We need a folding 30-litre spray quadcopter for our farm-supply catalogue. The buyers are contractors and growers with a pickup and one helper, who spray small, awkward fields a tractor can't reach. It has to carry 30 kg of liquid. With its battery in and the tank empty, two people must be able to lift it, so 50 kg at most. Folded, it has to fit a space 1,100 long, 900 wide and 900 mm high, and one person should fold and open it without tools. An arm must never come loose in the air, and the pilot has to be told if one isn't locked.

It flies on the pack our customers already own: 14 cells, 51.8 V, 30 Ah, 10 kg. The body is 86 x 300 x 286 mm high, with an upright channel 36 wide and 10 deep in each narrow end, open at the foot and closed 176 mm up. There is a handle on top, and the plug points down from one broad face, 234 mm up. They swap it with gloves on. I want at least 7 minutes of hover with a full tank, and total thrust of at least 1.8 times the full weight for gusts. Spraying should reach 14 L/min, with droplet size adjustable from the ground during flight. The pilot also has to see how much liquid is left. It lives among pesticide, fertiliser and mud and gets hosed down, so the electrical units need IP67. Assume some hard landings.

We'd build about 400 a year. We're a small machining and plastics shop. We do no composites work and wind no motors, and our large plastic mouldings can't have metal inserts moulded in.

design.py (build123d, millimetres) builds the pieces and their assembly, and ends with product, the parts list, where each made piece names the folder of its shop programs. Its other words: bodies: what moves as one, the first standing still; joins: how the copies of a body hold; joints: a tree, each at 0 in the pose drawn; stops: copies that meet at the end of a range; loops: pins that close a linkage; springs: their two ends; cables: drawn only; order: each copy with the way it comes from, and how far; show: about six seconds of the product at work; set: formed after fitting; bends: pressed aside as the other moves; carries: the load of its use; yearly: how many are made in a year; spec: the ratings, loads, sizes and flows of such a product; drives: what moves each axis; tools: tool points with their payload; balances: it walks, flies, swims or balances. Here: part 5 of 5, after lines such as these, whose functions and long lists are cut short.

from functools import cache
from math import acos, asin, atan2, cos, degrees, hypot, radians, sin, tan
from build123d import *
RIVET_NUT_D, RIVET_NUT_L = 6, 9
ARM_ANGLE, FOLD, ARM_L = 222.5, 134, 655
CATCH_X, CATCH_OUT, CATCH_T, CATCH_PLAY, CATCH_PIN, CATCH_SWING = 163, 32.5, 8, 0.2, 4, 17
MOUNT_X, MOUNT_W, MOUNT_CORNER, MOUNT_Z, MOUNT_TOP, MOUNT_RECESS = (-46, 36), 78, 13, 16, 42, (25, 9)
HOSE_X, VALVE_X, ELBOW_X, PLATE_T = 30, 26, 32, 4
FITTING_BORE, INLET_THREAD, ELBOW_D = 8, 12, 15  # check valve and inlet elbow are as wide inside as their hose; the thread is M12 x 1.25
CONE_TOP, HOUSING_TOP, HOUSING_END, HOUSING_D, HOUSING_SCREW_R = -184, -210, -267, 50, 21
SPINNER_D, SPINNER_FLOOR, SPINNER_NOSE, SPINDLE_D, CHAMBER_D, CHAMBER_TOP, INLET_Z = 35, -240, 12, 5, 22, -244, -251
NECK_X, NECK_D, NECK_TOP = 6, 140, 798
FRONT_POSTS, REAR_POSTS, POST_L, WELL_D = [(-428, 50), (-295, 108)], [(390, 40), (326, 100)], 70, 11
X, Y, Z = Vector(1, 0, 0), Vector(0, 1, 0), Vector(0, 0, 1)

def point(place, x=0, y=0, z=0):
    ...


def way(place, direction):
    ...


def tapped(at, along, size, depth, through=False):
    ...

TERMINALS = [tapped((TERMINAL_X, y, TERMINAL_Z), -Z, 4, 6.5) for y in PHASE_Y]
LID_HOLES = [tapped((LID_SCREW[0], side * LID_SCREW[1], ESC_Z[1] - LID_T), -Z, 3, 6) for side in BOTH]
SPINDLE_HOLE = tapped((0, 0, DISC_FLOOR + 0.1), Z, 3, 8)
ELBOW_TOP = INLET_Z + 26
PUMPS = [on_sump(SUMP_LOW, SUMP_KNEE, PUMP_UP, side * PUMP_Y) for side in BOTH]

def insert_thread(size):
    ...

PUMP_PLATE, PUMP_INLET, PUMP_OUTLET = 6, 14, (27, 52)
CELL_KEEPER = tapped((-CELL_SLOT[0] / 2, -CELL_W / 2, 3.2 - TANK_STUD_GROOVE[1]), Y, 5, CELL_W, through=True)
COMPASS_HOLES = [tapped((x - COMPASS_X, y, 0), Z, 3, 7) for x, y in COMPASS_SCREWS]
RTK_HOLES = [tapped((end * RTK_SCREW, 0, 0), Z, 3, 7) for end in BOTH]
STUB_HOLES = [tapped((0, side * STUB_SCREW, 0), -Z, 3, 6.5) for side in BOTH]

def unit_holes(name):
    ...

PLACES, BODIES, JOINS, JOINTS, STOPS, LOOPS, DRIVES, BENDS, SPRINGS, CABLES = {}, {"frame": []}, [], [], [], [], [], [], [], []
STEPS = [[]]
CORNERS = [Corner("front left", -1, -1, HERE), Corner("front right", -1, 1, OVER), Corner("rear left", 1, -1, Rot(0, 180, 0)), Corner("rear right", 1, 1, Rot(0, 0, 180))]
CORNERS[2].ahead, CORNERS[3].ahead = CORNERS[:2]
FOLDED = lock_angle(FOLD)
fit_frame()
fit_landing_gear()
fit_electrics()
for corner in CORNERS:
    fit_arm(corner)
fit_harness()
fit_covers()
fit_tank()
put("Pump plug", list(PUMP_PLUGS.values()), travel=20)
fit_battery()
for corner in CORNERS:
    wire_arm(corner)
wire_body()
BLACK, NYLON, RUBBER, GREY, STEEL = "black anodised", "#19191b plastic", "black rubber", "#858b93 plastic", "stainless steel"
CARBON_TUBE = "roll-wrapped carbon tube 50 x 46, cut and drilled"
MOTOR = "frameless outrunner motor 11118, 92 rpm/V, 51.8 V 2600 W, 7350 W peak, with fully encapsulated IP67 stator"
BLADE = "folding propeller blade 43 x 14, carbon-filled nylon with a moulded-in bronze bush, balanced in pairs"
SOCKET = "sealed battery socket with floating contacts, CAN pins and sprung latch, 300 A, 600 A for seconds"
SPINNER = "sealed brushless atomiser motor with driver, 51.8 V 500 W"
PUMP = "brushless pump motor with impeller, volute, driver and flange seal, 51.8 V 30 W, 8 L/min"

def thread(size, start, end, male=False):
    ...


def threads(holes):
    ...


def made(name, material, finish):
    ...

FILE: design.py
def bought(name, grams, finish, material, holes=()):
    return {"bought": name, "grams": grams, "finish": finish, "material": material, **({"threads": threads(holes)} if holes else {})}


def show():
    turns = {c.name + " rotor": c.sense * 4 * 360 + c.stowed[c.name + " rotor"] for c in CORNERS}
    blades = {name: angle for c in CORNERS for name, angle in c.stowed.items() if name not in turns}
    return [{"move": {**{drive["joint"]: 8 * 360 for drive in DRIVES}, **turns}, "seconds": 3.5, "steady": True},
            {"move": {**blades, CORNERS[0].name + " catch": CATCH_SWING}, "seconds": 1}, {"move": {CORNERS[0].name + " lock": FOLDED}, "seconds": 1.5}]


THRUST = 370  # newtons, each rotor's most, at 4,000 rpm and 15 N m; loaded hover takes 172 N, at 2,750 rpm and 7 N m
product = {
    "name": "30-litre folding spray quadcopter",
    "yearly": 400,
    "pieces": {
        **made("Left beam", "aluminium 6063-T6", BLACK),
        **made("Right beam", "aluminium 6063-T6", BLACK),
        **made("Front beam", "aluminium 6063-T6", BLACK),
        **made("Rear beam", "aluminium 6063-T6", BLACK),
        **made("Corner key", "aluminium 6063-T6", "aluminium"),
        **made("Left fork", "aluminium 6061-T6", BLACK),
        **made("Right fork", "aluminium 6061-T6", BLACK),
        **made("Arm root", "aluminium 6061-T6", BLACK),
        **made("Lock lever", "aluminium 6061-T6", BLACK),
        **made("Sleeve bolt", "stainless steel 420", STEEL),
        **made("Arm pin", "stainless steel 420", STEEL),
        **made("Lever pin", "stainless steel 420", STEEL),
        **made("Lock stud", "stainless steel 420", STEEL),
        **made("Lock keeper", "aluminium 6063-T6", BLACK),
        **made("Lock catch", "aluminium 6061-T6", BLACK),
        **made("Catch spring", "stainless steel 304", STEEL),
        **made("Cable seal", "rubber EPDM", RUBBER),
        **made("Arm clip", "PA6-GF30", NYLON),
        **made("Skid", "aluminium 6061-T6", BLACK),
        **made("Front socket", "aluminium 6061-T6", BLACK),
        **made("Rear socket", "aluminium 6061-T6", BLACK),
        **made("Tee half", "PA6-GF30", NYLON),
        **made("Crossbar", "aluminium 6061-T6", BLACK),
        **made("Foot", "rubber EPDM", RUBBER),
        **made("Tube sleeve", "aluminium 6061-T6", BLACK),
        **made("Motor clamp", "aluminium 6061-T6", BLACK),
        **made("Controller clamp", "aluminium 6061-T6", BLACK),
        **made("Nozzle plate", "aluminium 6061-T6", BLACK),
        **made("Blanking plate", "aluminium 6061-T6", BLACK),
        **made("Motor mount", "aluminium 6061-T6", BLACK),
        **made("Motor base", "aluminium 6061-T6", BLACK),
        **made("Motor bell", "aluminium 6061-T6", BLACK),
        **made("Bearing spacer", "aluminium 6061-T6", "aluminium"),
        **made("Motor shaft", "stainless steel 303", STEEL),
        **made("Blade hub", "aluminium 7075-T6", BLACK),
        **made("Hub plate", "aluminium 6061-T6", BLACK),
        **made("Atomiser bracket", "PA6-GF30", NYLON),
        **made("Atomiser stalk", "aluminium 6061-T6", BLACK),
        **made("Atomiser cone", "aluminium 6061-T6", BLACK),
        **made("Atomiser housing", "aluminium 6061-T6", BLACK),
        **made("Spray disc", "PA6-GF30", NYLON),
        **made("Tank", "HDPE", "#f4f4f4 plastic"),
        **made("Tank cap", "PP", NYLON),
        **made("Tank stud", "stainless steel 316", STEEL),
        **made("Front cover", "ASA", GREY),
        **made("Rear cover", "ASA", GREY),
        **made("Front tray", "ASA", GREY),
        **made("Rear tray", "ASA", GREY),
        **made("Battery rail", "PA6-GF30", NYLON),
        **made("Front bracket", "aluminium 5052-H32", "aluminium"),
        **made("Rear bracket", "aluminium 5052-H32", "aluminium"),
        **made("Deck rib", "aluminium 6061-T6", "aluminium"),
        **made("Rear rib", "aluminium 6061-T6", "aluminium"),
        **made("Board case", "ABS V0", NYLON),
        **made("Front board", "FR4", "green plastic"),
        **made("Rear board", "FR4", "green plastic"),
        **made("Bus block", "phenolic laminate", "#6b4226 plastic"),
        **made("Bus bar", "copper", "tin"),
        "Left tube": bought(CARBON_TUBE, 305, "#242426 plastic", "carbon fibre"),
        "Right tube": bought(CARBON_TUBE, 305, "#242426 plastic", "carbon fibre"),
        "Anticlockwise blade": bought(BLADE, 195, NYLON, "carbon-filled nylon"),
        "Clockwise blade": bought(BLADE, 195, NYLON, "carbon-filled nylon"),
        "Blade bush": bought(BLADE, 9, "bronze", "phosphor bronze"),
        "Stator": bought(MOTOR, 890, NYLON, "steel"),
        "Magnet ring": bought(MOTOR, 240, "blackened steel", "steel"),
        "Bearing outer ring": {"bought": "BEARING 6001"},
        "Bearing inner ring": {"bought": "BEARING 6001"},
        "Wave washer": bought("wave spring washer for a 28 mm bearing, 1.5 free, 60 N at 0.5", 0.5, STEEL, "spring steel"),
        "Motor controller": bought("sealed field-oriented motor controller 61 V, 80 A, 200 A peak, PWM and CAN, with M4 phase terminals", 310, BLACK, "aluminium", [*TERMINALS, *LID_HOLES]),
        "Terminal cover": bought("terminal cover with gasket and lead seal, sold with the controller", 7, NYLON, "PA6-GF30"),
        "Phase lug": bought("crimped ring lug 6 mm2 M4", 1.6, "tin", "copper"),
        "Lamp": bought("LED navigation lamp 12 V 1 W for 50 mm tube", 40, "aluminium", "aluminium"),
        "Lamp lens": bought("clear lens for navigation lamp", 12, "#e4e6e8 plastic", "PC"),
        "Atomiser motor": bought(SPINNER, 110, "stainless steel", "steel"),
        "Atomiser spindle": bought(SPINNER, 45, STEEL, "steel", [SPINDLE_HOLE]),
        "Check valve": bought("anti-drip check valve with clip, opens at 0.15 bar, 10 mm push fit, bore 8", 20, NYLON, "PP"),
        "Inlet elbow": {**bought("push-fit elbow M12 x 1.25 to 10 mm, bore 8", 7, NYLON, "PP"), "threads": [thread(INLET_THREAD, (HOUSING_D / 2 - 1, 0, INLET_Z), (HOUSING_D / 2 - 9, 0, INLET_Z), True)]},
        "Pump": bought(PUMP, 330, NYLON, "PP"),
        "Pump impeller": bought(PUMP, 60, NYLON, "PP"),
        "Flow meter": bought("two-channel ultrasonic flow meter 5 V", 160, NYLON, "PP"),
        "Level gauge": bought("capacitive level gauge 5 V with flange", 50, NYLON, "PP"),
        "Tank drain": bought("flanged drain 12 mm with sealed screw cap", 10, NYLON, "PP"),
        "Gauge ring": {"bought": "ORING 18x3", "material": "rubber FKM"},
        "Side load cell": bought("load cell 50 kg with overload stop and amplifier 5 V, top mount", 105, BLACK, "aluminium", [CELL_KEEPER]),
        "Front load cell": bought("load cell 100 kg with overload stop and amplifier 5 V, angle mount", 165, BLACK, "aluminium"),
        "Hose coupling": bought("push-fit hose coupling 12 mm with foot", 12, "#55575a plastic", "PP"),
        "Lead liner": bought("split rubber cable sleeve 5.5 x 14.4", 1, RUBBER, "rubber EPDM"),
        "Hose liner": bought("rubber cable sleeve 10 x 14.4", 0.6, RUBBER, "rubber EPDM"),
        "Port grommet": bought("split strain-relief grommet for four leads in a 22 mm hole", 3, RUBBER, "rubber EPDM"),
        "Feed-through": bought("panel feed-through with sealed plugs both sides: one of 9 mm for 60 V 3 A, three of 6.5 mm for 5 V", 24, NYLON, "PA6"),
        "Grommet": bought("split grommet for a 20 mm hole in 2 mm, bore 17", 0.7, RUBBER, "rubber EPDM"),
        "Clip bumper": bought("push-in rubber bumper 11 x 7", 0.6, RUBBER, "rubber EPDM"),
        "Vent valve": bought("tank breather valve 16 mm", 4, NYLON, "PP"),
        "Strainer": bought("filler strainer basket 105 mm with mesh", 70, "white plastic", "PP"),
        "Cap gasket": bought("closed-cell EPDM sponge gasket 116 x 142 x 4", 5, RUBBER, "EPDM foam"),
        "Tank nut": bought("knurled heat-set insert M4, 6.4 x 8.5", 1.2, STEEL, "stainless steel 316", [insert_thread(4)]),
        "Foot nut": bought("knurled heat-set insert M6, 10.4 x 13.5", 5.5, STEEL, "stainless steel 316", [insert_thread(6)]),
        "Compass antenna": bought("satellite receiver with compass 5 V", 130, GREY, "ASA", COMPASS_HOLES),
        "Precision antenna": bought("RTK helix antenna", 30, GREY, "ASA", RTK_HOLES),
        "Camera": bought("pilot camera on stalk 12 V 2 W", 90, NYLON, "PC", STUB_HOLES),
        "Aerial": bought("data link blade aerial 2.4 GHz", 45, NYLON, "PC", STUB_HOLES),
        "Battery": bought("lithium battery 14S 51.8 V 30 Ah with protection, fuse, thermistor, switch and CAN gauge", 10000, GREY, "PC"),
        "Battery socket": bought(SOCKET, 115, NYLON, "PA6"),
        "Battery latch": bought(SOCKET, 8, NYLON, "PA6-GF30"),
        "Motor plug": bought("sealed single-pole motor socket 150 A, keyed by pole", 7, "orange plastic", "PA6"),

        "Cable lug": bought("upright cable lug 25 mm2 M5 with sealing sleeve", 11, "tin", "copper"),
        "Tap fuse": bought("sealed solder-in fuse holder with ceramic fuse 6.3 x 32, 30 A, breaks 10 kA at 125 V DC", 11, NYLON, "PA6"),
        "Avionics fuse": bought("sealed solder-in fuse holder with ceramic fuse 6.3 x 32, 5 A, breaks 10 kA at 125 V DC", 11, NYLON, "PA6"),
        "Tap terminal": bought("sealed solder-in terminal 40 A", 5, NYLON, "PA6"),
        "Potting": bought("polyurethane potting resin", 22, NYLON, "resin"),
        "Front resin": bought("polyurethane potting resin", 95, NYLON, "resin"),
        "Rear resin": bought("polyurethane potting resin", 100, NYLON, "resin"),
        "Inline plug": bought("sealed single-pole in-line connector 150 A, keyed by pole, 12 mm", 12, "orange plastic", "PA6"),
        "Atomiser plug": bought("sealed keyed three-pole in-line connector 15 A, 12 mm", 9, NYLON, "PA6"),
        "Pump plug": bought("sealed keyed in-line connector, 9 mm", 4, NYLON, "PA6"),
        "Flight controller": bought("sealed flight controller with damped IMU, 12 V 3 W", 90, BLACK, "aluminium", unit_holes("Flight controller")),
        "Power module": bought("power module for 14 cells, up to 61 V, to 12 V and 5 V, 30 W", 55, BLACK, "aluminium", unit_holes("Power module")),
        "Radio receiver": bought("radio receiver and video link 12 V 3 W", 45, BLACK, "aluminium", unit_holes("Radio receiver")),
        "Positioning receiver": bought("dual RTK receiver 5 V 1 W", 40, BLACK, "aluminium", unit_holes("Positioning receiver")),
        "Lock sensor": bought("potted side-sensing Hall switch 5 V, 6 mm, off below 10 mT", 2, NYLON, "PA6"),
        "Catch sensor": bought("potted end-sensing Hall switch 5 V, 6 mm, off below 10 mT", 2, NYLON, "PA6"),
        "Lock magnet": {"bought": "MAGNET 4x2"},
        "Rivet nut": {**bought("flush knurled rivet nut M4", 1.2, STEEL, "stainless steel 304", [tapped((0, 0, 0), Z, 4, RIVET_NUT_L)]), "set": True},
        "Cover post": bought("hexagon standoff M4 x 70", 6, "aluminium", "aluminium", [tapped((0, 0, 0), Z, 4, 14), tapped((0, 0, POST_L), -Z, 4, 14)]),
        "Board standoff": {"bought": "STANDOFF M3x8"},
        "Hinge bush": bought("flanged PTFE-lined bronze bush 8 x 10 x 7.5", 2.6, "bronze", "phosphor bronze"),
        "Pin bush": bought("PTFE-lined bronze bush 8 x 10 x 6", 1.3, "bronze", "phosphor bronze"),
        "Lead guide": bought("nylon spacer 8.2 x 28 x 24", 15, NYLON, "PA6"),
        "Guide spacer": bought("nylon spacer 8.2 x 10 x 18", 0.5, NYLON, "PA6"),
        "Hinge elbow": bought("barbed reducing elbow with crimped ferrules, 12 to 10 mm hose", 4, NYLON, "PP"),
        "Elbow strap": bought("half saddle clip 12 mm", 0.9, STEEL, "stainless steel 304"),
        "Fork dowel": {"bought": "ISO2338 8x20", "finish": STEEL},
        "Cant dowel": {"bought": "ISO2338 5x16", "finish": STEEL},
        "Catch pin": {"bought": "ISO2338 4x28", "finish": STEEL},
        "Bolt washer": bought("large washer DIN 9021 M4", 0.8, STEEL, "stainless steel 304"),
        "Conical washer": bought("conical spring washer DIN 6796 M5", 0.7, STEEL, "spring steel"),
        "Blade washer": bought("nylon friction washer 15.3 x 30 x 1", 0.6, NYLON, "PA6"),
        "Root washer": bought("nylon friction washer 19 x 30 x 1", 0.5, NYLON, "PA6"),
        "Thrust washer": bought("large washer DIN 9021 M6", 2.8, STEEL, "stainless steel 304"),
        "Disc washer": bought("large washer DIN 9021 M3", 0.3, STEEL, "stainless steel 304"),
        "Foot screw": {"bought": "TAPPING 4.2x16", "finish": "blackened steel"},
        "Lock nut M4": {"bought": "ISO10511 M4", "finish": STEEL},
        "Lock nut M5": {"bought": "ISO7040 M5", "finish": STEEL},
        "Nut M5": {"bought": "ISO4032 M5", "finish": STEEL},
        **{name: {"bought": ("ISO7380 " if name.startswith("Button") else "ISO4762 ") + name.split()[-1], "finish": STEEL} for name in PLACES if name.startswith(("Screw", "Button screw"))},
    },
    "bodies": BODIES,
    "joins": JOINS,  # every screw in metal that has no lock nut is set with threadlocker
    "joints": JOINTS,
    "stops": STOPS,
    "loops": LOOPS,
    "bends": BENDS,
    "springs": SPRINGS,
    "drives": DRIVES,
    "balances": True,
    "tools": [{"on": "Tank-1", "at": [0, 0, 600], "payload_kg": 30}],
    "cables": CABLES,
    "order": STEPS[0],
    "show": show(),
    "carries": [{"on": ["Tank-1"], "newtons": 300}],
    "spec": {
        "grams": 40000,
        "size": [None, None, 808], "volts": 51.8, "watts": 9300, "run_hours": 0.14,  # in loaded hover
        "ip": 67,  # of each unit, the potted bus and the two potted boards with their sealed plugs; the covers only shed spray, and the trays drain
        "flows": [*({"of": "water", "bar": 0, "in": [NECK_X, 0, NECK_TOP - 20], "out": list(point(pump, PUMP_OUTLET[0] - 2, 0, PUMP_OUTLET[1]))} for pump in PUMPS),
                  *({"of": "water", "bar": 1, "in": list(point(c.nozzle, ELBOW_X, 0, ELBOW_TOP - 2)), "out": list(point(c.nozzle, (SPINNER_NOSE + CHAMBER_D) / 4, 0, HOUSING_END + 1)), "bore": 4} for c in CORNERS if c.end > 0)],
        "work": [{"drive": c.name + " lock", "by": "hand", "out": c.name + " fold", "travel": FOLD} for c in CORNERS],
        "loads": [{"on": f"Motor mount-{k + 1}", "newtons": THRUST, "way": list(way(c.unit, Z)), "at": list(point(c.unit, z=MOUNT_TOP))} for k, c in enumerate(CORNERS)],
    },
}
